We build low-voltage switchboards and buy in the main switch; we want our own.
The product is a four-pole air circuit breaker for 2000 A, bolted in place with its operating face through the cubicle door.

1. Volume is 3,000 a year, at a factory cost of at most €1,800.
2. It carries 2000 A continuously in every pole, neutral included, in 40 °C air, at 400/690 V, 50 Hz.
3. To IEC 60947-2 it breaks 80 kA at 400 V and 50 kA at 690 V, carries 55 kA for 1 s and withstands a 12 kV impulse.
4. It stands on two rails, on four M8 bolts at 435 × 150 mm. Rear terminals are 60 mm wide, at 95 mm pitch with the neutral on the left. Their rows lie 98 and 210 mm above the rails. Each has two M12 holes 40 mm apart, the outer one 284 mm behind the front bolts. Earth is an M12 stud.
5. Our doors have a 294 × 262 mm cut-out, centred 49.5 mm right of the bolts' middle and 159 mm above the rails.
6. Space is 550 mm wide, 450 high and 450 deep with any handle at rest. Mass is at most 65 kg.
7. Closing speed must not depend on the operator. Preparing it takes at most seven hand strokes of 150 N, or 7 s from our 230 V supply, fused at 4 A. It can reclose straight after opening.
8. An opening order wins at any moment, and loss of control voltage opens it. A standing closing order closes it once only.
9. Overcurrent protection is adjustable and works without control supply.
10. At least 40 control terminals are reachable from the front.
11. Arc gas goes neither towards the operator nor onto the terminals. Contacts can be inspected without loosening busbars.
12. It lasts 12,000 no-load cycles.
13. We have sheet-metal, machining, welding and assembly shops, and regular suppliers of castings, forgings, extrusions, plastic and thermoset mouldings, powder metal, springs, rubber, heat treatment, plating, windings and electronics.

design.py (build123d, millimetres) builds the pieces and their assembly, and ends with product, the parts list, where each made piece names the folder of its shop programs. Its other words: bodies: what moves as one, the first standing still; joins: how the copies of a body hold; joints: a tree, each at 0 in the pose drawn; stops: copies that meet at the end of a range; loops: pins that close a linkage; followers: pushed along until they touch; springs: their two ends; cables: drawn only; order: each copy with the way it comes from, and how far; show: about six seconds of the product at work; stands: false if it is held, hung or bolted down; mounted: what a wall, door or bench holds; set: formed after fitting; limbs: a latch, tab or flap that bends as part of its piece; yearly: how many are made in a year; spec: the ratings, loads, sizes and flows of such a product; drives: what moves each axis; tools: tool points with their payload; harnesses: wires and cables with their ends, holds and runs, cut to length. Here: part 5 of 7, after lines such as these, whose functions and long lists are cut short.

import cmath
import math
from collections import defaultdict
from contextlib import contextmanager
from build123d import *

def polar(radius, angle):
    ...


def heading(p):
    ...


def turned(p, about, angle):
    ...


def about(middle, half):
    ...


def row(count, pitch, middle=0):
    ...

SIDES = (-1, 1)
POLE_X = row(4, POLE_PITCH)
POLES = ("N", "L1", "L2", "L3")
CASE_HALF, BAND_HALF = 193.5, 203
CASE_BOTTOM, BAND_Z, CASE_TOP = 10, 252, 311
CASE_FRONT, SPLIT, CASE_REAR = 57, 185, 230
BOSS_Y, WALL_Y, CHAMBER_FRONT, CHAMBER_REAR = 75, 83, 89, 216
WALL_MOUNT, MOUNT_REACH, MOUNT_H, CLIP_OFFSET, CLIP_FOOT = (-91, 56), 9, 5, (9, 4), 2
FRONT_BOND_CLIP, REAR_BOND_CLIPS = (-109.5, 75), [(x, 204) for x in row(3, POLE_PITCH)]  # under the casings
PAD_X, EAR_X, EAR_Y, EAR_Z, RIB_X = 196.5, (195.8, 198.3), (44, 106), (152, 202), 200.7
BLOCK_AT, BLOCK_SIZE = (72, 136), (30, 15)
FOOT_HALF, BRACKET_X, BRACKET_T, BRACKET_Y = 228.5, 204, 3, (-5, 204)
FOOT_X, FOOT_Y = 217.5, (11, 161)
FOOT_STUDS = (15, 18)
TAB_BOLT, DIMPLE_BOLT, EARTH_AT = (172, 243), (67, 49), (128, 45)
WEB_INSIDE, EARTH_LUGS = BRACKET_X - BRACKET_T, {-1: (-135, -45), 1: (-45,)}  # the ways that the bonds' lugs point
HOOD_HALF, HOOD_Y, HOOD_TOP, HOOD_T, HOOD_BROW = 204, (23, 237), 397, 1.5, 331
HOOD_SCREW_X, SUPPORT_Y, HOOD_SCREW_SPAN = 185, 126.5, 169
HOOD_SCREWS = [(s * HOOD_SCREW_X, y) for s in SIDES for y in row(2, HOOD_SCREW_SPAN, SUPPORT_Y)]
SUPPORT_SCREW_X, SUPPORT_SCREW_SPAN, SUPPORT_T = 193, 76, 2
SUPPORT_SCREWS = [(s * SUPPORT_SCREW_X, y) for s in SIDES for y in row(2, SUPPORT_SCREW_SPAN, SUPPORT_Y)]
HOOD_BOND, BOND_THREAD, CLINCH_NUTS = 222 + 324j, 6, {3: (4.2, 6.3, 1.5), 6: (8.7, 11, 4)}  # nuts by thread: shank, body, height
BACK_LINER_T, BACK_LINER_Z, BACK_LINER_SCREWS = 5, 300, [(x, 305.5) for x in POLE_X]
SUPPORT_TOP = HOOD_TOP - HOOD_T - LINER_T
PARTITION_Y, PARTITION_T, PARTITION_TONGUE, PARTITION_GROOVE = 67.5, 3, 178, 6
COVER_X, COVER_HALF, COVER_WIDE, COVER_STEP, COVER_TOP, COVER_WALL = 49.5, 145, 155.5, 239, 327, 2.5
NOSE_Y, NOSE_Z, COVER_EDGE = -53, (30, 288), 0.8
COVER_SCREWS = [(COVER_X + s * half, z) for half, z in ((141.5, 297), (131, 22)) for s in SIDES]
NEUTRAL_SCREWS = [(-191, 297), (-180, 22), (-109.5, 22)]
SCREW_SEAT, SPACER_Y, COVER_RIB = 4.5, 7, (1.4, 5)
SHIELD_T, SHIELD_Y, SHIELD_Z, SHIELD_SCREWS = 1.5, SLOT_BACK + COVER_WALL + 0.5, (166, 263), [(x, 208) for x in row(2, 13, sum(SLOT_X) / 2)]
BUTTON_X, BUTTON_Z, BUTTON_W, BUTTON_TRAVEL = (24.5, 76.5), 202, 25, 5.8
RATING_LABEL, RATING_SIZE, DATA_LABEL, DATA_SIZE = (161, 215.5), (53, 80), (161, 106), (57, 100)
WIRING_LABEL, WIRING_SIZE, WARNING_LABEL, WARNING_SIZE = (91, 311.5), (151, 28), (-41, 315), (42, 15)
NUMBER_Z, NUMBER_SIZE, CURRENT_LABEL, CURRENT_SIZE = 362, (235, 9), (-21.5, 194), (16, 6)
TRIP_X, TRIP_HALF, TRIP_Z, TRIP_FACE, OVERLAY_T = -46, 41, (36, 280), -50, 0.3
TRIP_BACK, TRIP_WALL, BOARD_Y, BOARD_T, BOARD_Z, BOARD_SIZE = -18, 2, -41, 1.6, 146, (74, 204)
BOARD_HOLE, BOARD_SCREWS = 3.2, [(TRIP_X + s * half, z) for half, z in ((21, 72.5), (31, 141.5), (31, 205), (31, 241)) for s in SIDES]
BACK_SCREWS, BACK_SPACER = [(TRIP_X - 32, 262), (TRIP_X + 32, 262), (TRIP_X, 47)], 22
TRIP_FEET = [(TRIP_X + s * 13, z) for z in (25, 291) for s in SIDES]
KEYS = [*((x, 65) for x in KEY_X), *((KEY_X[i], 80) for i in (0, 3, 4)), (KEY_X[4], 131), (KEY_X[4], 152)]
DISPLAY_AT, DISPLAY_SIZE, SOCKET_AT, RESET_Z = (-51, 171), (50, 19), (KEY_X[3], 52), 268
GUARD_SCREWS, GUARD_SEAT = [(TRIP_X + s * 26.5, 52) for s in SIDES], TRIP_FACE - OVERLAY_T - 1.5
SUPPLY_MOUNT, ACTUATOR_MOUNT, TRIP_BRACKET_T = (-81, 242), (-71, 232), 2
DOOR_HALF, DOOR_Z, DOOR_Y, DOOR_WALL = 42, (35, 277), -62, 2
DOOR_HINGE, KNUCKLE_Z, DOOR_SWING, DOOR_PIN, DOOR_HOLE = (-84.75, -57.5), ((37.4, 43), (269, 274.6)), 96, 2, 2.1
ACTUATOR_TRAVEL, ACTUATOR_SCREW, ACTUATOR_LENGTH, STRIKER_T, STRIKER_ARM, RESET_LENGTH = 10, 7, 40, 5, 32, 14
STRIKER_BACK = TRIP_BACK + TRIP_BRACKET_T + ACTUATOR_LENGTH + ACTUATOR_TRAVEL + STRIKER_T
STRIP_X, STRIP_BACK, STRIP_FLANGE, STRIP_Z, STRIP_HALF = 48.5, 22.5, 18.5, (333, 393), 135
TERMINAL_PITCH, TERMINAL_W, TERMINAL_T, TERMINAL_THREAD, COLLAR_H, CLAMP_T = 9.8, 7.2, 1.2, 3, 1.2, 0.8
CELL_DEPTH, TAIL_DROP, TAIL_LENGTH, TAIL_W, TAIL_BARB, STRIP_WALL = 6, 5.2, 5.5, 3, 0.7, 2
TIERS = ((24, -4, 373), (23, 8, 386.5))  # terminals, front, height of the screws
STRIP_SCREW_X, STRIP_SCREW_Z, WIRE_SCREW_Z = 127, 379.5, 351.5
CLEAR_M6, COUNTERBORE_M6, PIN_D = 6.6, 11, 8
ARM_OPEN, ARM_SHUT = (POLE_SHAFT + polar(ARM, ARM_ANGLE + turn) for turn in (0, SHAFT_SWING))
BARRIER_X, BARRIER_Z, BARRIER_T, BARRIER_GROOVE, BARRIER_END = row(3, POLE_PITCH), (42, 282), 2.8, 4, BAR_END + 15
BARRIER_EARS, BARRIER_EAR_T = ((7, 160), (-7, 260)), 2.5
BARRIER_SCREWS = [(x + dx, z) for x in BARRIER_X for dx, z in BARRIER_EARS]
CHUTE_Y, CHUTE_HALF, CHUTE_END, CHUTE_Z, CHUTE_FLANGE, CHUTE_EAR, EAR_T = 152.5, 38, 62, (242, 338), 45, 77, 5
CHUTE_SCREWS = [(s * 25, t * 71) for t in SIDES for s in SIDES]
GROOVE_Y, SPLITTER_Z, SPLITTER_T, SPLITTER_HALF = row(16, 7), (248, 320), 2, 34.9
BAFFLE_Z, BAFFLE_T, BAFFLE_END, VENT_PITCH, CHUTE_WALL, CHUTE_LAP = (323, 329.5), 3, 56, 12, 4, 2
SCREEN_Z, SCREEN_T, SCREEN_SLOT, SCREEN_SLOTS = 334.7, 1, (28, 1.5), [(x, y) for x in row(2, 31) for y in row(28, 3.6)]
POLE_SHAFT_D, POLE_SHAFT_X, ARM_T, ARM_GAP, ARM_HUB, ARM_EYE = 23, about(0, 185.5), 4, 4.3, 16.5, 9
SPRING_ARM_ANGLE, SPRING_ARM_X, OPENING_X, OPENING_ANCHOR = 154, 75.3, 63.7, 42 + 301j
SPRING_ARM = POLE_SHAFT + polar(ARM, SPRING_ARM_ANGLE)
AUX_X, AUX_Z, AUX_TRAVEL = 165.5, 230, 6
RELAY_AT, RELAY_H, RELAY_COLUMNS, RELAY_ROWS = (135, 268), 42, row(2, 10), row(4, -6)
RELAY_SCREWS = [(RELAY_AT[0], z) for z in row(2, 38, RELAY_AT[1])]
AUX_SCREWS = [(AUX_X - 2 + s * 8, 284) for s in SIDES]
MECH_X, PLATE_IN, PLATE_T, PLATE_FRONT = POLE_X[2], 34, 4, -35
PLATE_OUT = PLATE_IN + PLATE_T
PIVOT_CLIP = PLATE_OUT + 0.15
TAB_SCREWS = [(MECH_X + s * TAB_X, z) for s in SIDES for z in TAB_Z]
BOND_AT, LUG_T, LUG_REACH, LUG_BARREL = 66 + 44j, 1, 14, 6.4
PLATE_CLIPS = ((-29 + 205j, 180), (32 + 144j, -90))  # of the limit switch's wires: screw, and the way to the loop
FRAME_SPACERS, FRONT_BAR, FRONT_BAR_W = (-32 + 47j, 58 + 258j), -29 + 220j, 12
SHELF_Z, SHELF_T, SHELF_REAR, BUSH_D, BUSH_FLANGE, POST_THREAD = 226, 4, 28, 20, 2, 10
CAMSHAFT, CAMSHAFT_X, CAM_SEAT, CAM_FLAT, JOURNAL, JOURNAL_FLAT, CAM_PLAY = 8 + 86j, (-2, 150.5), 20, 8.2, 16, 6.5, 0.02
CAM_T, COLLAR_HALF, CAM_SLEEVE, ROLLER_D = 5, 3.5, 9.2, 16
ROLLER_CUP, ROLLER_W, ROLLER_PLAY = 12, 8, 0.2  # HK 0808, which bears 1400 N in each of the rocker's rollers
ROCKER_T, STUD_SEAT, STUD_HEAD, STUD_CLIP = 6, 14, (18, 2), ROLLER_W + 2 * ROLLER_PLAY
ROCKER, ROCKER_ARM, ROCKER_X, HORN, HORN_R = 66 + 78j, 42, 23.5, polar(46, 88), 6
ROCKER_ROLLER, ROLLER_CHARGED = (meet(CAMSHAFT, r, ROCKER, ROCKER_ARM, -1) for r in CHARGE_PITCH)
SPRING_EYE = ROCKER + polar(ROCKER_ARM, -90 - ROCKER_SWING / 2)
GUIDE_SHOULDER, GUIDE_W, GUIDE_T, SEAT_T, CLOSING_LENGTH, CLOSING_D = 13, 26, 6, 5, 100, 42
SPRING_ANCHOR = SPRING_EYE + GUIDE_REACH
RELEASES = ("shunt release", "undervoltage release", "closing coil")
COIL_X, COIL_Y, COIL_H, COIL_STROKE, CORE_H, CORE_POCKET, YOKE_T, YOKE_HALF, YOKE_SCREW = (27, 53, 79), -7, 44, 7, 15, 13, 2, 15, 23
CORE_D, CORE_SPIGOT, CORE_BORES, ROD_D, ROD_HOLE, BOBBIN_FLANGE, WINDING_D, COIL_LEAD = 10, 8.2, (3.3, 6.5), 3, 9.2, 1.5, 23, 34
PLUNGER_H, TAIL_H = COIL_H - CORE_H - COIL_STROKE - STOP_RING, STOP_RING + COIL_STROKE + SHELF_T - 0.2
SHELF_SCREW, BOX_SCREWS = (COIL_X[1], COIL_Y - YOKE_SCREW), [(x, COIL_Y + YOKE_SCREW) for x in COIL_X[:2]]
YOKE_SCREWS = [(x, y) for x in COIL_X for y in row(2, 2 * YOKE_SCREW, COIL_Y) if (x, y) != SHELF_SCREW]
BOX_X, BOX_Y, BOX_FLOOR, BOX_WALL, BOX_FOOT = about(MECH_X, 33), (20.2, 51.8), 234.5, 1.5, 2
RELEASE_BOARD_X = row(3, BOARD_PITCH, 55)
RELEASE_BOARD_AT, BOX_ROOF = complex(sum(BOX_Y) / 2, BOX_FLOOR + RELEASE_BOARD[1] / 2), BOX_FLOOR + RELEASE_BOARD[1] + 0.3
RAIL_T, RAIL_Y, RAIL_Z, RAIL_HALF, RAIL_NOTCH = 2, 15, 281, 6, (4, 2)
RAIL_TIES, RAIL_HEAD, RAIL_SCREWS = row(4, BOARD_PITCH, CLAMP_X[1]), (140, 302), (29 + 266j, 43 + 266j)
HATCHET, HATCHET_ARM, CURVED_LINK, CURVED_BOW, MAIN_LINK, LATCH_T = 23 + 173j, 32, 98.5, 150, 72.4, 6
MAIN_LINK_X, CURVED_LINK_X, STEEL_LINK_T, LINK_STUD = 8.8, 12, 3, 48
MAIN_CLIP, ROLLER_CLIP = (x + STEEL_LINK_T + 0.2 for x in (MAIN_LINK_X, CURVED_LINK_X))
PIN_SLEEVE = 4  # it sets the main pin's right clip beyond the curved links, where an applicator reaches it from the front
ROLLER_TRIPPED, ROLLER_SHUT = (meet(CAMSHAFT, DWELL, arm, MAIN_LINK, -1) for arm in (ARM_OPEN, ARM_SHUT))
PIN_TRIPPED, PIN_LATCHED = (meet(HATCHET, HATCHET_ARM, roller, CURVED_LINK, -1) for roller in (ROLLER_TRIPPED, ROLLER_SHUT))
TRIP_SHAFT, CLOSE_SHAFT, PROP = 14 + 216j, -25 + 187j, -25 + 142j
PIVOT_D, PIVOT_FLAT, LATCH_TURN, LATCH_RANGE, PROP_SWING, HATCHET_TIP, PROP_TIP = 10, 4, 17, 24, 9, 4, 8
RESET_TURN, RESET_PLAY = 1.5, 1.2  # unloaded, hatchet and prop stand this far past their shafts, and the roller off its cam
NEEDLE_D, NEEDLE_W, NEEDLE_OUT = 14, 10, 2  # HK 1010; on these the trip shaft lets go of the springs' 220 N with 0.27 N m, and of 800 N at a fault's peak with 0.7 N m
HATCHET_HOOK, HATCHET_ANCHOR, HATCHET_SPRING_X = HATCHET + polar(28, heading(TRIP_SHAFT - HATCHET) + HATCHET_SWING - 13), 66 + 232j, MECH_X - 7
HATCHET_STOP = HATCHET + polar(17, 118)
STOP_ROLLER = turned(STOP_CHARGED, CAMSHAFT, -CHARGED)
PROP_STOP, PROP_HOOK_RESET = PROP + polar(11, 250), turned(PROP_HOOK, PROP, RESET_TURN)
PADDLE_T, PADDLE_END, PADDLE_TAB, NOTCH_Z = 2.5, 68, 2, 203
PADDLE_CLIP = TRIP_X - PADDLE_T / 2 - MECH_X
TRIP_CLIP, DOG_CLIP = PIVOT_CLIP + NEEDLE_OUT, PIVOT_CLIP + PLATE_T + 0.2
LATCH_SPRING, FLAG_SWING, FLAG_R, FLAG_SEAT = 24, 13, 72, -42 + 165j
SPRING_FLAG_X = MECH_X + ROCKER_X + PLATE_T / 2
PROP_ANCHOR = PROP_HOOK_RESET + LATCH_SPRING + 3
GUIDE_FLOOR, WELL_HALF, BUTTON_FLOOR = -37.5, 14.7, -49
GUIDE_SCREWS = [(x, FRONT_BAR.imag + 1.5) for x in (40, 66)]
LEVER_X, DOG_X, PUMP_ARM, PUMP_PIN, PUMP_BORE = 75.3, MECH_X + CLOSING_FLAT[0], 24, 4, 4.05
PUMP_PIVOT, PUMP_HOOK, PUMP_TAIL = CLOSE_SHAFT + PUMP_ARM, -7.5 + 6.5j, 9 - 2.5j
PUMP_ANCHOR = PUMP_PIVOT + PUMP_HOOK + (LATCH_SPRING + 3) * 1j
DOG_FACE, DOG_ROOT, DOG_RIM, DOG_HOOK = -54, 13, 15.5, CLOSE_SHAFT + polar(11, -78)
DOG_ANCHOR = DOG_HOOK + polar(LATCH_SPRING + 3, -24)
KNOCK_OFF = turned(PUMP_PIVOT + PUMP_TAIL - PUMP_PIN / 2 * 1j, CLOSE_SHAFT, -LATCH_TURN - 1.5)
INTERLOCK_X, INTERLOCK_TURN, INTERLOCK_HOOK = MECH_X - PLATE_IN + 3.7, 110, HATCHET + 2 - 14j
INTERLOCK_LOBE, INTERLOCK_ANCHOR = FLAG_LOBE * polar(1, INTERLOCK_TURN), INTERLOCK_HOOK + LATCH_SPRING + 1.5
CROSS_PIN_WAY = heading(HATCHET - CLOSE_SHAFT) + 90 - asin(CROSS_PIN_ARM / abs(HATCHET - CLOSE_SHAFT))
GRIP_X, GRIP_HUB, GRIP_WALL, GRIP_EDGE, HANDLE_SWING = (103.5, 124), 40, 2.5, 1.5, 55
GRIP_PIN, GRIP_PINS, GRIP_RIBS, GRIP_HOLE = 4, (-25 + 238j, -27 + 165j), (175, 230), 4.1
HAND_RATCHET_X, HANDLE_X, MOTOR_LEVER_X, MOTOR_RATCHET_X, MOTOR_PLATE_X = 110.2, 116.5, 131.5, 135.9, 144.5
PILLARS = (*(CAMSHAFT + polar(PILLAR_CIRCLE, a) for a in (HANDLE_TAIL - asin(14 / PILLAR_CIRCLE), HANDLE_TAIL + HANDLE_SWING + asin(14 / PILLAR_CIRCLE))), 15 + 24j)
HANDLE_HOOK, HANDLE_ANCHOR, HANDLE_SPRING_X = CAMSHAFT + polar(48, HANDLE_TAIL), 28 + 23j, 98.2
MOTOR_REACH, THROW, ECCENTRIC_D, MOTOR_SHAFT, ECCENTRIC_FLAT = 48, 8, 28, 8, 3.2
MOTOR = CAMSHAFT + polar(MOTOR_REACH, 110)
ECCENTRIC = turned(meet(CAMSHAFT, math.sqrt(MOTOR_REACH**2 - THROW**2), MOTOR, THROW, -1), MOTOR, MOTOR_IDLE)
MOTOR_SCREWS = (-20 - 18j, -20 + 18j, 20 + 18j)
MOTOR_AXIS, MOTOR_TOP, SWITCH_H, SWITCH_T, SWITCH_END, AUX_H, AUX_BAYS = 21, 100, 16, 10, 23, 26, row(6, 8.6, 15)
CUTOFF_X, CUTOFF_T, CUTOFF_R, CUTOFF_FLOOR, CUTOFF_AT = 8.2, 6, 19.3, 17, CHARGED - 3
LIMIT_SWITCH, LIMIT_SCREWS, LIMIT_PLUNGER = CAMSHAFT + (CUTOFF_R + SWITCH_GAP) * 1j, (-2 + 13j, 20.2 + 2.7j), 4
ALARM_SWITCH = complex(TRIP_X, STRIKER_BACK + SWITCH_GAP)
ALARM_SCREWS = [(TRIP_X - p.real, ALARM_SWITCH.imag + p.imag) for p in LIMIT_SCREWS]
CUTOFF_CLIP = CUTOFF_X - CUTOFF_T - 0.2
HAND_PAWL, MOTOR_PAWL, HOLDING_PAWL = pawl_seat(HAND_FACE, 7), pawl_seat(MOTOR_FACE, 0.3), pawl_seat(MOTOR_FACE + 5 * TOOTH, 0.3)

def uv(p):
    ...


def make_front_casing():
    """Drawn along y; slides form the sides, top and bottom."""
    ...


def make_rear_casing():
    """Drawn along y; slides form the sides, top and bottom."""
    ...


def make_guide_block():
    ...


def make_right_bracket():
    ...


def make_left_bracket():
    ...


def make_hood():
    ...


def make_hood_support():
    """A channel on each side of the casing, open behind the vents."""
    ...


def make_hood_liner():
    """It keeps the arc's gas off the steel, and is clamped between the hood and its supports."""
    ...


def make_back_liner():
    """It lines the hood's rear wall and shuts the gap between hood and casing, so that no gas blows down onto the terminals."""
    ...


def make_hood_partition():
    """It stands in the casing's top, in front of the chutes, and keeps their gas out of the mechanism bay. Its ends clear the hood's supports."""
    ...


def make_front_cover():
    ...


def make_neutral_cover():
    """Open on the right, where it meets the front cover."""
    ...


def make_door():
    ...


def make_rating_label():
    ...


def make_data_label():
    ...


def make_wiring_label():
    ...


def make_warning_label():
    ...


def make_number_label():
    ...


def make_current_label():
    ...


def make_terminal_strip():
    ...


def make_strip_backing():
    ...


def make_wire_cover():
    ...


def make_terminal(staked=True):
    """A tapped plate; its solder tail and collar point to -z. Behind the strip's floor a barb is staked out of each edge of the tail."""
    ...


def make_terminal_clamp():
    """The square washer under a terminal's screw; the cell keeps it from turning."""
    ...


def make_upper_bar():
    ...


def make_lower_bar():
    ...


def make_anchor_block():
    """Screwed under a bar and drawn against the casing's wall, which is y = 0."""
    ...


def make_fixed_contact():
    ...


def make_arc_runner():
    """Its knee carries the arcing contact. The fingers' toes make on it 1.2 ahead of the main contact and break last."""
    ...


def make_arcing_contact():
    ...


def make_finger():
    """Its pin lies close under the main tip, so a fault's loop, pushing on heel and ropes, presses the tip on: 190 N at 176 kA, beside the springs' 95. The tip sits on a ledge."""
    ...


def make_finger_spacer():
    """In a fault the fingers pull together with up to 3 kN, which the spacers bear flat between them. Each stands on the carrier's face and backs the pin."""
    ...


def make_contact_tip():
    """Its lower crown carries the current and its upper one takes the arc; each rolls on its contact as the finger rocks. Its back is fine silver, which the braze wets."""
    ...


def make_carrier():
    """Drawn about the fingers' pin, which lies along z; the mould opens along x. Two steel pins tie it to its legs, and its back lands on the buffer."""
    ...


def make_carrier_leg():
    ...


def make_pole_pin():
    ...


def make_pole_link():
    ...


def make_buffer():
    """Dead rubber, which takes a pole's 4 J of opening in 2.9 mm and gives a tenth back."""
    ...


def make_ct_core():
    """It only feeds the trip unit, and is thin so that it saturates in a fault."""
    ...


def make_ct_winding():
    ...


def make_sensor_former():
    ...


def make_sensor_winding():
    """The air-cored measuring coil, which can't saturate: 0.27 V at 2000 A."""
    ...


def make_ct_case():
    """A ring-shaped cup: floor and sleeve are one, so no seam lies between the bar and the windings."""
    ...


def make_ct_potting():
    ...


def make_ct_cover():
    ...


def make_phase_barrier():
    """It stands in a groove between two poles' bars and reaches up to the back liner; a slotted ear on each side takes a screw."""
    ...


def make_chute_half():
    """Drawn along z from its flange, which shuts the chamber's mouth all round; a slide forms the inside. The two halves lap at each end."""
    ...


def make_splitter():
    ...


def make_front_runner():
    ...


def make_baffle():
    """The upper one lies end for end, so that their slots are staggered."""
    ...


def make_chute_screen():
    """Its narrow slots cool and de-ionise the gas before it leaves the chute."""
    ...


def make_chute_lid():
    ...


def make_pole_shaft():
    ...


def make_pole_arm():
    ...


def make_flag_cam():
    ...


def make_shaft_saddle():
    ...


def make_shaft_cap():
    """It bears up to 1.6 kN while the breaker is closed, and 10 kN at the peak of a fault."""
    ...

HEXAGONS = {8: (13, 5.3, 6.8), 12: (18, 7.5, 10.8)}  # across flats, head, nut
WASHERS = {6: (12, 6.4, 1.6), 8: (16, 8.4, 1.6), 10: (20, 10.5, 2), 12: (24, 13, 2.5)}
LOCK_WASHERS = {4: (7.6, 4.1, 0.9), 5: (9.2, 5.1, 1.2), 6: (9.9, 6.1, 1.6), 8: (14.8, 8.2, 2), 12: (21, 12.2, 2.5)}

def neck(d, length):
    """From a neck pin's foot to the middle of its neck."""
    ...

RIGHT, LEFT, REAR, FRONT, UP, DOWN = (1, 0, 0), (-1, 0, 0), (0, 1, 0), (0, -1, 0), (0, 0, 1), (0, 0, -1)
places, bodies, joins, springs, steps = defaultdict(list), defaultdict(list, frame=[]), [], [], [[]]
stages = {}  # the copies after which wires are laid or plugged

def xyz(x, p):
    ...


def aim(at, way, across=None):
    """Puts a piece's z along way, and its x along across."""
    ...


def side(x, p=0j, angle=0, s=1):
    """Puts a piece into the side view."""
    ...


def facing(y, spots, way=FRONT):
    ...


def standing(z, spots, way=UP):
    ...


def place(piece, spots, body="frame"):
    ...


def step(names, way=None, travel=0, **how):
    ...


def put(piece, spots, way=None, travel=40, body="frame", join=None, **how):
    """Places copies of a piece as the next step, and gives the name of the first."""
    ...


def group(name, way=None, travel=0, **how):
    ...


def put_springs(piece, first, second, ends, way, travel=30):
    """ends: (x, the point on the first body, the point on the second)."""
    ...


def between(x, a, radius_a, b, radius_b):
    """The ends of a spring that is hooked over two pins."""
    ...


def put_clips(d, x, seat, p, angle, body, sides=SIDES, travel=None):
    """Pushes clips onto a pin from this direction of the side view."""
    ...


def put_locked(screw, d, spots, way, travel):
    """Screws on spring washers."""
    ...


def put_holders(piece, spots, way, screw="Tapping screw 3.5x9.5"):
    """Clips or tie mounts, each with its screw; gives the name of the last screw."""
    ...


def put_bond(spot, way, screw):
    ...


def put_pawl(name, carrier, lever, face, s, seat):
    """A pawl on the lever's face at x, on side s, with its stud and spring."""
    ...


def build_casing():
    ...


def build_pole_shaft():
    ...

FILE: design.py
def build_cam_train():
    with group("cam train", RIGHT, 110):
        put("Camshaft", side(0, CAMSHAFT), body="camshaft")
        for s in SIDES:
            put("Drive cam", side(MECH_X + s * COLLAR_HALF - CAM_T * (s < 0), CAMSHAFT), (s, 0, 0), 110, "camshaft")
        put("Roller", side(MECH_X - CAM_T / 2, STOP_ROLLER), xyz(0, polar(1, heading(STOP_ROLLER - CAMSHAFT))), 30, "camshaft")
        pin = put("Dowel 8x16", side(MECH_X - 8, STOP_ROLLER), RIGHT, 20, "camshaft", ("Drive cam-1", "press"))
        joins.append([pin, "Drive cam-2", "press"])
        for s in SIDES:
            x = MECH_X + s * (COLLAR_HALF + CAM_T)
            for piece, length in (("Cam sleeve", CAM_SLEEVE), ("Charging cam", CAM_T), ("Cam sleeve", CAM_SLEEVE)):
                put(piece, side(x - length * (s < 0), CAMSHAFT), (s, 0, 0), 110, "camshaft")
                x += s * length
        build_linkage()
        with group("rocker", xyz(0, polar(1, heading(ROCKER_ROLLER - CAMSHAFT))), 70):
            guide = put("Spring guide", side(MECH_X - GUIDE_T / 2, SPRING_ANCHOR, 180), body="spring guide")
            start = SPRING_ANCHOR - GUIDE_SHOULDER - SEAT_T
            put("Spring seat", aim(xyz(MECH_X, start), REAR), FRONT, 150, "spring guide", (guide, "weld"))  # MIG
            seat = place("Spring seat", aim(xyz(MECH_X, start - CLOSING_LENGTH), FRONT), "spring seat")
            put_springs("Closing spring", "spring seat", "spring guide", [(MECH_X, start - CLOSING_LENGTH, start)], FRONT, 150)
            step(seat, FRONT, 40)
            put("Anchor pin", side(MECH_X, SPRING_ANCHOR), RIGHT, 70, "spring guide")
            put("Rocker pin", side(MECH_X, SPRING_EYE), RIGHT, 70, "rocker")
            for s in SIDES:
                inward = (-s, 0, 0)
                with group(f"rocker cheek {s}", (s, 0, 0), 30):
                    cheek = put("Rocker plate", side(MECH_X + s * ROCKER_X - ROCKER_T * (s < 0), ROCKER), body="rocker", join=("Rocker pin-1", "press"))
                    put("Roller stud", side(MECH_X + s * ROCKER_X, ROCKER_ROLLER, s=-s), (s, 0, 0), 20, "rocker", (cheek, "press"))
                    with group(f"charge roller {s}", inward, 15):
                        at = side(MECH_X + s * (ROCKER_X - ROLLER_PLAY), ROCKER_ROLLER, s=-s)
                        roller = put("Charge roller", at, body="rocker")
                        put("Roller bearing", at, inward, 15, "rocker", (roller, "press"))
                    put_clips(PIN_D, MECH_X + s * ROCKER_X, STUD_CLIP, ROCKER_ROLLER, 180, "rocker", [-s])


def build_linkage():
    with group("linkage", xyz(0, polar(1, 45)), 90):
        hatchet = put("Hatchet", side(MECH_X - LATCH_T / 2, HATCHET), body="hatchet")
        put("Neck pin 3x12", side(MECH_X + LATCH_T / 2, HATCHET_HOOK, s=-1), LEFT, 15, "hatchet", (hatchet, "press"))
        put("Hatchet pin", side(MECH_X, HATCHET_STOP), RIGHT, 50, "hatchet", (hatchet, "press"))
        put("Roller pin", side(MECH_X, PIN_TRIPPED), RIGHT, 30, "hatchet")
        for s in SIDES:
            put("Link sleeve", side(MECH_X + s * LATCH_T / 2, PIN_TRIPPED, s=s), (s, 0, 0), 40, "hatchet")
        with group("main links", REAR, 60):
            put("Roller pin", side(MECH_X, ROLLER_TRIPPED), body="main link")
            put("Drive roller", side(MECH_X - COLLAR_HALF - CAM_T, ROLLER_TRIPPED), RIGHT, 40, "main link")
            angle = heading(ARM_OPEN - ROLLER_TRIPPED)
            link = put("Main link", side(MECH_X - MAIN_LINK_X, ROLLER_TRIPPED, angle, -1), LEFT, 20, "main link")
            tie = put("Link stud", side(MECH_X, ROLLER_TRIPPED + polar(LINK_STUD, angle)), RIGHT, 30, "main link", (link, "press"))
            put("Main link", side(MECH_X + MAIN_LINK_X, ROLLER_TRIPPED, angle), RIGHT, 20, "main link", (tie, "press"))
        for s in SIDES:
            put("Curved link", side(MECH_X + s * CURVED_LINK_X - STEEL_LINK_T * (s < 0), PIN_TRIPPED, heading(ROLLER_TRIPPED - PIN_TRIPPED)), (s, 0, 0), 40, "curved link")
        put_clips(8, MECH_X, ROLLER_CLIP, PIN_TRIPPED, 180, "hatchet")
        put_clips(8, MECH_X, ROLLER_CLIP, ROLLER_TRIPPED, -90, "main link")


def build_release(name, x, rod):
    """Shunt release and closing coil push when fed. The undervoltage release, while it is fed, holds its plunger up against the spring."""
    base, held = SHELF_Z + SHELF_T, name == "undervoltage release"
    face, tail = (base + COIL_H - CORE_H, DOWN) if held else (base + CORE_H + COIL_STROKE, UP)

    def put_plunger():
        with group(f"{name} plunger", UP, 100):
            at = aim((x, COIL_Y, face), tail)
            plunger = put("Coil plunger", at, body=name)
            put("Stop ring", at * Pos(0, 0, PLUNGER_H), tail, 20, name, (plunger, "press"))
            if rod:
                put(f"Dowel 3x{rod}", at * Pos(0, 0, ROD_HOLE - rod), DOWN, 15, name, (plunger, "press"))

    if not held:
        put("Coil core", Pos(x, COIL_Y, base), UP, 60, join=("Coil shelf-1", "press"))
    with group(f"{name} coil", UP, 70):
        bobbin = put("Coil bobbin", Pos(x, COIL_Y, base))
        put("Coil winding", Pos(x, COIL_Y, base + BOBBIN_FLANGE), join=(bobbin, "glue"), in_place="wound")
    if held:
        put_plunger()
        put_springs("Undervoltage spring", name, "frame", [(x, *(complex(COIL_Y, face + z) for z in (0, CORE_POCKET)))], UP, 50)
    else:
        put_springs("Plunger spring", "frame", name, [(x, complex(COIL_Y, base + CORE_H - CORE_POCKET), complex(COIL_Y, face))], UP, 70)
        put_plunger()
    with group(f"{name} yoke", UP, 70):
        yoke = put("Coil yoke", Pos(x, COIL_Y, base))
        put("Grommet 8", facing(COIL_Y + YOKE_HALF - YOKE_T / 2, [(x, base + COIL_LEAD)], REAR), REAR, 10)
        if held:
            put("Coil core", aim((x, COIL_Y, base + COIL_H), DOWN), DOWN, 50, join=(yoke, "press"))

def build_mechanism():
    left, right = about(MECH_X, PLATE_IN)
    outer_left, outer_right = about(MECH_X, PLATE_OUT)
    latch = MECH_X - LATCH_T / 2
    left_plate = put("Left plate", Pos(left, 0, 0))
    put("Flanged bush", side(left, CAMSHAFT), RIGHT, 10, join=(left_plate, "press"))
    put("Needle bearing", side(outer_left - NEEDLE_OUT, TRIP_SHAFT), RIGHT, 15, join=(left_plate, "press"))
    put("Neck pin 8x35", side(left, OPENING_ANCHOR, s=-1), LEFT, 30, join=(left_plate, "press"))
    put("Neck pin 5x35", side(HATCHET_SPRING_X - neck(5, 35), HATCHET_ANCHOR), RIGHT, 30, join=(left_plate, "press"))
    put("Frame spacer", [side(left, p) for p in FRAME_SPACERS], RIGHT, 10)
    put("Front bar", Pos(xyz(MECH_X, FRONT_BAR)), RIGHT, 80)
    put_locked("Button screw M6x12", 6, [side(outer_left, p, s=-1) for p in (*FRAME_SPACERS, FRONT_BAR)], LEFT, 40)
    put("Pivot shaft", [side(MECH_X, p) for p in (ROCKER, HATCHET)], RIGHT, 90)
    put("Rocker sleeve", side(left + 0.1, ROCKER), RIGHT, 90)
    put("Neck pin 3x10", side(INTERLOCK_X - neck(3, 10), INTERLOCK_ANCHOR), RIGHT, 80, join=(left_plate, "press"))
    put("Washer M10", side(left + 0.1, HATCHET), RIGHT, 90)
    put("Interlock lever", side(INTERLOCK_X - STEEL_LINK_T / 2, HATCHET), RIGHT, 90, "interlock")
    put_springs("Latch spring", "interlock", "frame", [between(INTERLOCK_X, INTERLOCK_HOOK, 0, INTERLOCK_ANCHOR, 1.5)], RIGHT, 80)
    put("Contact flag", side(0, HATCHET), RIGHT, 90, "contact flag")
    build_cam_train()
    put("Spring flag", side(0, HATCHET), RIGHT, 110, "spring flag")
    put("Rocker sleeve", side(right - 0.1, ROCKER, s=-1), RIGHT, 90)
    with group("right plate", RIGHT, 90):
        right_plate = put("Right plate", Pos(right, 0, 0))
        put("Flanged bush", side(right, CAMSHAFT, s=-1), LEFT, 10, join=(right_plate, "press"))
        put("Neck pin 8x35", side(right, OPENING_ANCHOR), RIGHT, 30, join=(right_plate, "press"))
        put("Needle bearing", side(outer_right + NEEDLE_OUT - NEEDLE_W, TRIP_SHAFT), RIGHT, 15, join=(right_plate, "press"))
        put("Neck pin 3x12", [side(right, PROP_ANCHOR), side(right + 1, DOG_ANCHOR), side(right + 1, PUMP_ANCHOR)], RIGHT, 35, join=(right_plate, "press"))
        for piece, p in (("Neck pin 5x20", HANDLE_ANCHOR), ("Dowel 4x10", KNOCK_OFF)):
            put(piece, side(right, p), RIGHT, 35, join=(right_plate, "press"))
        put("Motor pillar", [side(outer_right, p) for p in PILLARS], RIGHT, 30)
        put("Button screw M6x12", [side(right, p, s=-1) for p in PILLARS], LEFT, 20)
    put_locked("Button screw M6x12", 6, [side(outer_right, p) for p in (*FRAME_SPACERS, FRONT_BAR)], RIGHT, 80)

    # The prop goes in between the drive cams from the front; its shaft follows
    prop = put("Closing prop", side(latch, PROP, RESET_TURN), FRONT, 60, "closing prop")
    put("Prop sleeve", [side(left + 0.1, PROP), side(right - 0.1, PROP, s=-1)], path=[(0, -6, -14), (0, -40, 0)])
    put("Pivot shaft", side(MECH_X, PROP), LEFT, 120)
    put("Neck pin 3x50", side(right + 12 - 50, PROP_HOOK_RESET), RIGHT, 110, "closing prop", (prop, "press"))
    put("Spring pin 4x40", side(latch + LATCH_T, turned(PROP_STOP, PROP, RESET_TURN), s=-1), LEFT, 70, "closing prop", (prop, "press"))
    with group("closing lever", path=[(-13, 0, 0), (0, 0, 5), (0, -70, 0)]):
        lever = put("Closing lever", side(LEVER_X, CLOSE_SHAFT), body="closing lever")
        put("Clip pin 4x16", side(MECH_X + DOG_CLIP, PUMP_PIVOT), RIGHT, 10, "closing lever", (lever, "press"))
    shaft, way = put("Closing shaft", side(MECH_X, CLOSE_SHAFT), LEFT, 120, "closing shaft"), polar(1, CROSS_PIN_WAY)
    put("Spring pin 4x24", aim(xyz(INTERLOCK_X, CLOSE_SHAFT - PIVOT_D / 2 * way), xyz(0, way)), xyz(0, way), 70, "closing shaft", (shaft, "press"))
    with group("closing dog", RIGHT, 70):
        dog = put("Closing dog", side(DOG_X, CLOSE_SHAFT), body="closing shaft")
        put("Neck pin 3x12", side(right + 1, DOG_HOOK), RIGHT, 15, "closing shaft", (dog, "press"))
    with group("anti-pump pawl", RIGHT, 70):
        pawl = put("Anti-pump pawl", side(DOG_X, PUMP_PIVOT), body="anti-pump pawl")
        put("Neck pin 3x8", side(right + 1 + neck(3, 12) - neck(3, 8), PUMP_PIVOT + PUMP_HOOK), RIGHT, 15, "anti-pump pawl", (pawl, "press"))
    put_clips(PUMP_PIN, MECH_X, DOG_CLIP, PUMP_PIVOT, 45, "closing lever", [1])
    for s, seat in zip(SIDES, (PIVOT_CLIP, DOG_CLIP)):
        put_clips(PIVOT_D, MECH_X, seat, CLOSE_SHAFT, 180, "closing shaft", [s])
    put_springs("Paddle spring", "frame", "trip shaft", [(outer_left + PLATE_T / 2, complex(COIL_Y, NOTCH_Z), complex(COIL_Y, SHELF_Z - PADDLE_T))], UP, 100)
    put("Trip paddle", Pos(xyz(0, TRIP_SHAFT)), UP, 110, "trip shaft")
    put("Trip shaft", side(MECH_X, TRIP_SHAFT), RIGHT, 210, "trip shaft")
    put_clips(PIVOT_D, MECH_X, -PADDLE_CLIP, TRIP_SHAFT, -90, "trip shaft", [-1])
    put_clips(PIVOT_D, MECH_X, TRIP_CLIP, TRIP_SHAFT, -90, "trip shaft", [-1])
    put("Ready lever", side(MECH_X + TRIP_CLIP, TRIP_SHAFT), RIGHT, 70, "trip shaft")
    put_clips(PIVOT_D, MECH_X, DOG_CLIP, TRIP_SHAFT, -90, "trip shaft", [1])
    for p, angle in ((ROCKER, 0), (HATCHET, 0), (PROP, 90)):
        put_clips(PIVOT_D, MECH_X, PIVOT_CLIP, p, angle, "frame")
    put_springs("Prop spring", "closing prop", "frame", [between(right + neck(3, 12), PROP_HOOK_RESET, 1.5, PROP_ANCHOR, 1.5)], RIGHT, 70)
    put_springs("Latch spring", "closing shaft", "frame", [between(right + 1 + neck(3, 12), DOG_HOOK, 1.5, DOG_ANCHOR, 1.5)], RIGHT, 70)
    put_springs("Latch spring", "anti-pump pawl", "frame", [between(right + 1 + neck(3, 12), PUMP_PIVOT + PUMP_HOOK, 1.5, PUMP_ANCHOR, 1.5)], RIGHT, 70)
    put_springs("Hatchet spring", "hatchet", "frame", [between(HATCHET_SPRING_X, HATCHET_HOOK, 1.5, HATCHET_ANCHOR, 2.5)], xyz(0, polar(1, heading(HATCHET_ANCHOR - HATCHET_HOOK) - 90)), 8)

    # Motor cut-off
    put("Cutoff cam", side(CUTOFF_X - CUTOFF_T, CAMSHAFT), LEFT, 70, "camshaft")
    put_clips(JOURNAL, 0, -CUTOFF_CLIP, CAMSHAFT, -90, "camshaft", [-1])
    step(place("Limit switch", side(outer_left - SWITCH_T, LIMIT_SWITCH)) + place("Limit switch plunger", Pos(xyz(outer_left - SWITCH_T / 2, CAMSHAFT + (CUTOFF_R + 0.05) * 1j)), "limit switch"), LEFT, 70)
    put("Pan screw M3x14", [side(outer_left - SWITCH_T, LIMIT_SWITCH + p, s=-1) for p in LIMIT_SCREWS], LEFT, 70)

    # Releases and buttons
    put("Coil shelf", Pos(0, 0, SHELF_Z), FRONT, 90)
    put("Slot shield", facing(SHIELD_Y + SHIELD_T, [(0, 0)]), FRONT, 40)
    put("Button screw M4x8", facing(SHIELD_Y, SHIELD_SCREWS), FRONT, 40)
    for name, x, rod in zip(RELEASES, COIL_X, (35, None, 70)):
        build_release(name, x, rod)
    put_locked("Cap screw M4x8", 4, standing(SHELF_Z + SHELF_T + YOKE_T, [p for p in YOKE_SCREWS if p not in BOX_SCREWS]), UP, 80)
    put_locked("Cap screw M4x12", 4, standing(SHELF_Z + SHELF_T + YOKE_T, [SHELF_SCREW]), UP, 80)
    put("Board base", Pos(), UP, 80)
    put("Release board", [side(x, RELEASE_BOARD_AT, 180, -1) for x in RELEASE_BOARD_X], UP, 80)
    put("Board cap", Pos(), UP, 80)
    stages["board cap"] = put("Cap screw M4x12", standing(BOX_FLOOR + BOX_FOOT, BOX_SCREWS), UP, 80)
    with group("buttons", FRONT, 70):
        put("Button guide", Pos())
        for x, kind in zip(BUTTON_X, ("Opening", "Closing")):
            body = f"{kind.lower()} button"
            put_springs("Button spring", "frame", body, [(x, complex(GUIDE_FLOOR, BUTTON_Z), complex(BUTTON_FLOOR, BUTTON_Z))], FRONT)
            with group(body, FRONT, 70):
                button = put(f"{kind} button", Pos(x, 0, BUTTON_Z), body=body)
                put(f"{kind} rod", facing(0, [(x, BUTTON_Z)], REAR), REAR, 15, body, (button, "glue"))
            put("Clip 3.2", aim((x, PLATE_FRONT, BUTTON_Z), REAR, UP), DOWN, 25, body)
    put("Button screw M4x8", facing(GUIDE_FLOOR, GUIDE_SCREWS), FRONT, 30)
    for body, x in (("contact flag", BUTTON_X[0]), ("spring flag", SPRING_FLAG_X)):
        put_springs("Flag spring", "frame", body, [(x, complex(FLAG_SEAT.real, BUTTON_Z - WELL_HALF), FLAG_SEAT)], LEFT if x < MECH_X else RIGHT, 90)

    # Handle and motor drive
    with group("handle", RIGHT, 70):
        lever = put("Handle lever", side(HANDLE_X, CAMSHAFT), body="handle")
        put("Lever bush", side(HANDLE_X, CAMSHAFT), RIGHT, 10, "handle", (lever, "press"))
        put("Neck pin 5x26", side(HANDLE_SPRING_X + neck(5, 26), HANDLE_HOOK, s=-1), LEFT, 10, "handle", (lever, "press"))
        put_pawl("hand pawl", "handle", lever, HANDLE_X, -1, HAND_PAWL)
        put("Hand ratchet", side(HAND_RATCHET_X, CAMSHAFT), LEFT, 30, "camshaft")
        put("Handle grip", side(sum(GRIP_X) / 2, CAMSHAFT), FRONT, 70, "handle")
        put("Dowel 4x18", [side(sum(GRIP_X) / 2 - 9, p) for p in GRIP_PINS], RIGHT, 30, "handle", (lever, "press"))
    put_springs("Handle spring", "handle", "frame", [between(HANDLE_SPRING_X, HANDLE_HOOK, 2.5, HANDLE_ANCHOR, 2.5)], xyz(0, polar(1, heading(HANDLE_HOOK - HANDLE_ANCHOR) + 90)), 5)
    with group("motor lever", RIGHT, 30):
        lever = put("Motor lever", side(MOTOR_LEVER_X, CAMSHAFT), body="motor lever")
        put("Flanged bush 12", side(MOTOR_LEVER_X, CAMSHAFT, s=-1), LEFT, 10, "motor lever", (lever, "press"))
        put_pawl("motor pawl", "motor lever", lever, MOTOR_LEVER_X + PLATE_T, 1, MOTOR_PAWL)
    put("Motor ratchet", side(MOTOR_RATCHET_X, CAMSHAFT), RIGHT, 30, "camshaft")
    with group("motor", RIGHT, 40):
        face, crank = MOTOR_PLATE_X + PLATE_T, heading(ECCENTRIC - MOTOR) + 90
        motor_plate = put("Motor plate", side(MOTOR_PLATE_X))
        put("Flanged bush 8", side(face, CAMSHAFT), RIGHT, 10, join=(motor_plate, "press"))
        put_pawl("holding pawl", "frame", motor_plate, MOTOR_PLATE_X, -1, HOLDING_PAWL)
        step(place("Gearmotor", side(face, MOTOR)) + place("Gearmotor shaft", side(face, MOTOR, crank), "motor"), RIGHT, 30)
        put_locked("Button screw M5x12", 5, [side(MOTOR_PLATE_X, MOTOR + p, s=-1) for p in MOTOR_SCREWS], LEFT, 30)
        put("Eccentric", side(MOTOR_LEVER_X, MOTOR, crank), LEFT, 10, "motor")
        put_clips(MOTOR_SHAFT, MOTOR_LEVER_X, 0.1, MOTOR, crank + 90, "motor", [-1])
    put_locked("Button screw M6x12", 6, [side(face, p) for p in PILLARS], RIGHT, 60)

    # The loom's rail and clips
    put("Loom rail", Pos(), path=[(0, 0, 20), (0, -15, 0), (0, 0, 50)])
    stages["rail"] = put("Pan screw M3x6", [side(outer_right + RAIL_T, p) for p in RAIL_SCREWS], RIGHT, 30)
    stages["plate clips"] = put_holders("Cable clip", [side(outer_left, p, angle, -1) for p, angle in PLATE_CLIPS], LEFT, "Pan screw M3x6")


def build_trip_unit():
    board_top = BOARD_Y
    put("Trip case", Pos())
    put("Case spacer", facing(TRIP_BACK - BACK_SPACER, BACK_SCREWS, REAR), REAR)
    with group("trip board", REAR, 40):
        board = put("Trip board", facing(board_top + BOARD_T, [(TRIP_X, BOARD_Z)]))
        for piece, spots in (("Display", [DISPLAY_AT]), ("Key", KEYS), ("Test socket", [SOCKET_AT])):
            put(piece, facing(board_top, spots), FRONT, 15, join=(board, "solder"))
    put("Tapping screw 2.9x8", facing(board_top + BOARD_T, BOARD_SCREWS, REAR), REAR)
    with group("trip back", REAR, 50):
        put("Trip bracket", Pos())
        put_holders("Tie mount", [aim((x, TRIP_BACK + TRIP_BRACKET_T, z), REAR, way) for (x, z), way in ((SUPPLY_MOUNT, UP), (ACTUATOR_MOUNT, DOWN))], REAR)
        spot = Pos(TRIP_X, TRIP_BACK + TRIP_BRACKET_T, RESET_Z)
        step(place("Trip actuator", spot) + place("Trip actuator plunger", spot, "trip actuator"), REAR, 40)
        put("Pan screw M3x6", facing(TRIP_BACK, [(TRIP_X + s * ACTUATOR_SCREW, RESET_Z) for s in SIDES]), FRONT, 45)
        alarm = aim((*uv(ALARM_SWITCH), TRIP_Z[1]), DOWN, LEFT)
        step(place("Limit switch", alarm) + place("Limit switch plunger", aim((TRIP_X, STRIKER_BACK + 0.05, TRIP_Z[1] - SWITCH_T / 2), REAR), "alarm switch"), DOWN, 25)
        put("Tapping screw 2.9x13", standing(TRIP_Z[1] - SWITCH_T, ALARM_SCREWS, DOWN), DOWN, 25)
    stages["trip back"] = put("Pan screw M3x6", facing(TRIP_BACK + TRIP_BRACKET_T, BACK_SCREWS, REAR), REAR, 110)
    put("Reset button", facing(TRIP_FACE - 2 + RESET_LENGTH, [(TRIP_X, RESET_Z)]), FRONT, 20, "trip actuator", ("Trip actuator plunger-1", "glue"))
    overlay = put("Trip overlay", facing(TRIP_FACE, [(0, 0)]), FRONT, 10, join=("Trip case-1", "glue"))
    put("Current label", facing(TRIP_FACE - OVERLAY_T, [CURRENT_LABEL]), FRONT, 10, join=(overlay, "glue"))
    put("Key guard", Pos(), FRONT, 10)
    put("Brass screw", facing(GUARD_SEAT, GUARD_SCREWS), FRONT, 20)


def build_chute(pole, x):
    with group(f"chute {pole}", UP, 120):
        put("Chute half", Pos(x, CHUTE_Y, 0))
        put("Front runner", Pos(x, CHUTE_Y + GROOVE_Y[0], 0), LEFT, 50)
        put("Splitter", [aim((x, CHUTE_Y + y + SPLITTER_T / 2, 0), FRONT) for y in GROOVE_Y[1:-1]], LEFT, 80)
        put("Baffle", [Pos(x, CHUTE_Y, z) * Rot(0, 0, 180 * i) for i, z in enumerate(BAFFLE_Z)], LEFT, 80)
        put("Chute screen", Pos(x, CHUTE_Y, SCREEN_Z), LEFT, 80)
        put("Chute half", Pos(x, CHUTE_Y, 0) * Rot(0, 0, 180), LEFT, 50)
        put("Chute lid", Pos(x, CHUTE_Y, 0), UP, 30)
    put("Cap screw M5x20", standing(CASE_TOP + 2 * EAR_T, [(x + dx, CHUTE_Y + dy) for dx, dy in CHUTE_SCREWS]), UP, 50)


def put_stack(at, way, *pieces):
    """Threads washers and nuts, each with its thickness, onto a bolt."""
    spot = Vector(at)
    for piece, thickness in pieces:
        put(piece, aim(spot, way), way, 50)
        spot += Vector(way) * thickness


def build_bracket(s, piece):
    way, inward = (s, 0, 0), (-s, 0, 0)
    washer, lock, hex_nut = ({d: (f"{name} M{d}", sizes[d][2]) for d in (8, 12)} for name, sizes in (("Washer", WASHERS), ("Lock washer", LOCK_WASHERS), ("Nut", HEXAGONS)))
    put("Guide block", side(s * CASE_HALF, BLOCK_AT, s=s), way)
    put("Cap screw M5x12", side(s * (CASE_HALF + 3), BLOCK_AT, s=s), way)
    with group(piece.lower(), way, 40):
        put(piece, Pos())
        for y, length in zip(FOOT_Y, FOOT_STUDS):
            put(f"Stud M8x{length}", Pos(s * FOOT_X, y, length), DOWN, 30)
            put_stack((s * FOOT_X, y, BRACKET_T), UP, washer[8], lock[8], hex_nut[8])
        for k, angle in enumerate(EARTH_LUGS[s]):
            put("Ring lug M12", side(s * (WEB_INSIDE - k * LUG_T), EARTH_AT, angle, -s), inward, 20)
        put("Bolt M12x45" if s < 0 else "Bolt M12x25", side(s * (WEB_INSIDE - len(EARTH_LUGS[s]) * LUG_T), EARTH_AT, s=-s), inward, 60)
        terminal = [washer[12], washer[12], hex_nut[12]] if s < 0 else []
        put_stack(xyz(s * BRACKET_X, EARTH_AT), way, washer[12], lock[12], hex_nut[12], *terminal)
    face = PAD_X + BRACKET_T
    put("Washer M8", side(s * face, DIMPLE_BOLT, s=s), way, 60)
    put("Bolt M8x14", side(s * (face + washer[8][1]), DIMPLE_BOLT, s=s), way, 70)
    if s > 0:
        put("Ring lug M8", side(face, TAB_BOLT), way, 20)  # for the hood's bond
        face += LUG_T
    with group(f"tab bolt {s}", way, 70):
        put("Bolt M8x18", side(s * (face + hex_nut[8][1]), TAB_BOLT, 30, s))
        put("Nut M8", side(s * face, TAB_BOLT, s=s), inward, 25)


def build_hood():
    put("Hood partition", facing(PARTITION_Y + PARTITION_T / 2, [(0, 0)]), UP, 40, join=("Front casing-1", "glue"))
    put("Back liner", facing(CASE_REAR + BACK_LINER_T, [(0, 0)]), REAR, 100)
    put("Tapping screw 3.5x13", facing(CASE_REAR + BACK_LINER_T, BACK_LINER_SCREWS, REAR), REAR, 100)
    for s in SIDES:
        with group(f"hood support {s}", (s, 0, 0), 40):
            support = put("Hood support", Pos(0, SUPPORT_Y, 0) * Rot(0, 0, 90 - 90 * s))
            nuts = [(x, y) for x, y in HOOD_SCREWS if s * x > 0]
            put("Clinch nut M3", standing(SUPPORT_TOP - SUPPORT_T, nuts, DOWN), DOWN, 10, join=(support, "press"))
    put_locked("Cap screw M5x12", 5, standing(CASE_TOP + SUPPORT_T, SUPPORT_SCREWS), UP, 40)
    fixings = [(STRIP_X + s * STRIP_SCREW_X, STRIP_SCREW_Z) for s in SIDES]
    with group("hood", UP, 100):
        hood = put("Hood", Pos())
        put("Hood liner", Pos(0, 0, SUPPORT_TOP), DOWN, 90, join=(hood, "glue"))
        put("Clinch nut M6", facing(HOOD_Y[0] + HOOD_T, fixings, REAR), REAR, 10, join=(hood, "press"))
        put("Clinch nut M6", side(HOOD_HALF - HOOD_T, HOOD_BOND, s=-1), LEFT, 10, join=(hood, "press"))
    put("Pan screw M3x8", standing(HOOD_TOP, HOOD_SCREWS), UP, 15)
    put_bond(side(HOOD_HALF, HOOD_BOND, -90), RIGHT, "Button screw M6x10")
    put("Strip backing", facing(HOOD_Y[0], [(STRIP_X, 0)]), FRONT, 100)
    with group("terminal strip", FRONT, 100):
        strip = put("Terminal strip", Pos(STRIP_X, 0, 0))
        for count, front, z in TIERS:
            cells = [(x, z) for x in row(count, TERMINAL_PITCH, STRIP_X)]
            put("Terminal", facing(front + CELL_DEPTH, cells), FRONT, 30, join=(strip, "stake"))
            put("Terminal clamp", facing(front + CELL_DEPTH - TERMINAL_T, cells), FRONT, 30)
            put("Terminal screw", facing(front + CELL_DEPTH - TERMINAL_T - CLAMP_T, cells), FRONT, 30)
        stages["strip on the bench"] = put("Number label", facing(TIERS[0][1], [(STRIP_X, NUMBER_Z)]), FRONT, 10, join=(strip, "glue"))
    put("Washer M6 large", facing(STRIP_FLANGE, fixings), FRONT, 100)
    stages["strip"] = put("Pan screw M6x12", facing(STRIP_FLANGE - 1.6, fixings), FRONT, 100)
    put("Wire cover", facing(TIERS[0][1], [(STRIP_X, 0)]), FRONT, 80)
    put("Countersunk screw", facing(TIERS[0][1] - COVER_WALL, [(x, WIRE_SCREW_Z) for x, _ in fixings]), FRONT, 80)


def build_covers():
    put("Cover spacer", facing(CASE_FRONT, COVER_SCREWS + NEUTRAL_SCREWS), FRONT, 130)
    with group("front cover", FRONT, 130):
        cover = put("Front cover", Pos())
        for piece, y, spot in (("Rating label", NOSE_Y, RATING_LABEL), ("Data label", NOSE_Y, DATA_LABEL), ("Wiring label", 0, WIRING_LABEL), ("Warning label", 0, WARNING_LABEL)):
            put(piece, facing(y, [spot]), FRONT, 70, join=(cover, "glue"))
        put("Door", Pos(), FRONT, 20, "door")
        for z, way, towards in zip(DOOR_Z, (DOWN, UP), (UP, DOWN)):
            put("Spring pin 2x8", standing(z, [DOOR_HINGE], towards), way, 60, join=(cover, "press"))
    put("Neutral cover", Pos(), FRONT, 130)
    put("Pan screw M5x12", facing(SCREW_SEAT, COVER_SCREWS + NEUTRAL_SCREWS), FRONT, 90)


build_casing()
build_pole_shaft()
step(place("Auxiliary switch", Pos(AUX_X, SPRING_ARM.real, AUX_Z)) + place("Auxiliary switch plunger", Pos(xyz(AUX_X, SPRING_ARM + ARM_EYE * 1j)), "auxiliary switch"), FRONT, 80)
put("Cap screw M5x12", facing(BOSS_Y - 4, AUX_SCREWS), FRONT, 80)
put("Anti-pump relay", facing(BOSS_Y, [RELAY_AT]), FRONT, 80)
put("Tapping screw 3.5x9.5", facing(BOSS_Y - CLIP_FOOT, RELAY_SCREWS), FRONT, 80)
with group("mechanism", FRONT, 220):
    build_mechanism()
put_locked("Cap screw M6x16", 6, facing(WALL_Y - PLATE_T, TAB_SCREWS), FRONT, 160)
put_bond(side(MECH_X - PLATE_OUT, BOND_AT, -90, -1), LEFT, "Button screw M6x8")
with group("main pin", path=[(-66, 0, 0), (0, -130, 0)]):
    put("Main pin", side(MECH_X, ARM_OPEN), body="pole shaft")
    put_clips(8, MECH_X, MAIN_CLIP, ARM_OPEN, 222, "pole shaft", [-1])
put("Pin sleeve", side(MECH_X + MAIN_CLIP - 0.1, ARM_OPEN), body="pole shaft", path=[(36.5, 0, 0), (0, -130, 0)])
put_clips(8, MECH_X, MAIN_CLIP + PIN_SLEEVE, ARM_OPEN, 222, "pole shaft", [1], 160)
for s in SIDES:
    put_springs("Opening spring", "pole shaft", "frame", [between(MECH_X + s * OPENING_X, SPRING_ARM, 4, OPENING_ANCHOR, 4)], (s, 0, 0), 20)

with group("trip unit", path=[(-5.5, 0, 0), (0, -150, 0)]):
    build_trip_unit()
stages["trip unit"] = put_locked("Button screw M5x12", 5, facing(BOSS_Y - TRIP_BRACKET_T, TRIP_FEET), FRONT, 150)
for pole, x in zip(POLES, POLE_X):
    build_chute(pole, x)
build_bracket(-1, "Left bracket")
build_bracket(1, "Right bracket")
stages["bond clips"] = put_holders("Cable clip", [aim((x, y, CASE_BOTTOM), DOWN, FRONT) for x, y in (FRONT_BOND_CLIP, *REAR_BOND_CLIPS)], DOWN)
build_hood()
build_covers()
put("Phase barrier", [Pos(x, 0, 0) for x in BARRIER_X], REAR, 100)
put("Tapping screw 3.5x13", facing(CASE_REAR + BARRIER_EAR_T, BARRIER_SCREWS, REAR), REAR, 120)


def copies(piece, shape):
    return [spot * shape for spot in places[piece]]


if __name__ == "__main__":
    assembly = Compound(children=[
        *copies("Rear casing", make_rear_casing()),  # Rear casing
        *copies("Front casing", make_front_casing()),  # Front casing
        *copies("Guide block", make_guide_block()),  # Guide block
        *copies("Left bracket", make_left_bracket()),  # Left bracket
        *copies("Right bracket", make_right_bracket()),  # Right bracket
        *copies("Hood", make_hood()),  # Hood
        *copies("Hood support", make_hood_support()),  # Hood support
        *copies("Hood liner", make_hood_liner()),  # Hood liner
        *copies("Back liner", make_back_liner()),  # Back liner
        *copies("Hood partition", make_hood_partition()),  # Hood partition
        *copies("Front cover", make_front_cover()),  # Front cover
        *copies("Neutral cover", make_neutral_cover()),  # Neutral cover
        *copies("Door", make_door()),  # Door
        *copies("Rating label", make_rating_label()),  # Rating label
        *copies("Data label", make_data_label()),  # Data label
        *copies("Wiring label", make_wiring_label()),  # Wiring label
        *copies("Warning label", make_warning_label()),  # Warning label
        *copies("Number label", make_number_label()),  # Number label
        *copies("Current label", make_current_label()),  # Current label
        *copies("Terminal strip", make_terminal_strip()),  # Terminal strip
        *copies("Strip backing", make_strip_backing()),  # Strip backing
        *copies("Wire cover", make_wire_cover()),  # Wire cover
        *copies("Terminal", make_terminal()),  # Terminal
        *copies("Terminal clamp", make_terminal_clamp()),  # Terminal clamp
        *copies("Upper bar", make_upper_bar()),  # Upper bar
        *copies("Lower bar", make_lower_bar()),  # Lower bar
        *copies("Anchor block", make_anchor_block()),  # Anchor block
        *copies("Fixed contact", make_fixed_contact()),  # Fixed contact
        *copies("Arc runner", make_arc_runner()),  # Arc runner
        *copies("Arcing contact", make_arcing_contact()),  # Arcing contact
        *copies("Finger", make_finger()),  # Finger
        *copies("Finger spacer", make_finger_spacer()),  # Finger spacer
        *copies("Contact tip", make_contact_tip()),  # Contact tip
        *copies("Carrier", make_carrier()),  # Carrier
        *copies("Carrier leg", make_carrier_leg()),  # Carrier leg
        *copies("Pole pin", make_pole_pin()),  # Pole pin
        *copies("Pole link", make_pole_link()),  # Pole link
        *copies("Buffer", make_buffer()),  # Buffer
        *copies("CT core", make_ct_core()),  # CT core
        *copies("CT winding", make_ct_winding()),  # CT winding
        *copies("Sensor former", make_sensor_former()),  # Sensor former
        *copies("Sensor winding", make_sensor_winding()),  # Sensor winding
        *copies("CT cover", make_ct_cover()),  # CT cover
        *copies("CT case", make_ct_case()),  # CT case
        *copies("CT potting", make_ct_potting()),  # CT potting
        *copies("Phase barrier", make_phase_barrier()),  # Phase barrier
        *copies("Chute half", make_chute_half()),  # Chute half
        *copies("Splitter", make_splitter()),  # Splitter
        *copies("Front runner", make_front_runner()),  # Front runner
        *copies("Baffle", make_baffle()),  # Baffle
        *copies("Chute screen", make_chute_screen()),  # Chute screen
        *copies("Chute lid", make_chute_lid()),  # Chute lid
        *copies("Pole shaft", make_pole_shaft()),  # Pole shaft
        *copies("Pole arm", make_pole_arm()),  # Pole arm
        *copies("Flag cam", make_flag_cam()),  # Flag cam
        *copies("Shaft saddle", make_shaft_saddle()),  # Shaft saddle
        *copies("Shaft cap", make_shaft_cap()),  # Shaft cap
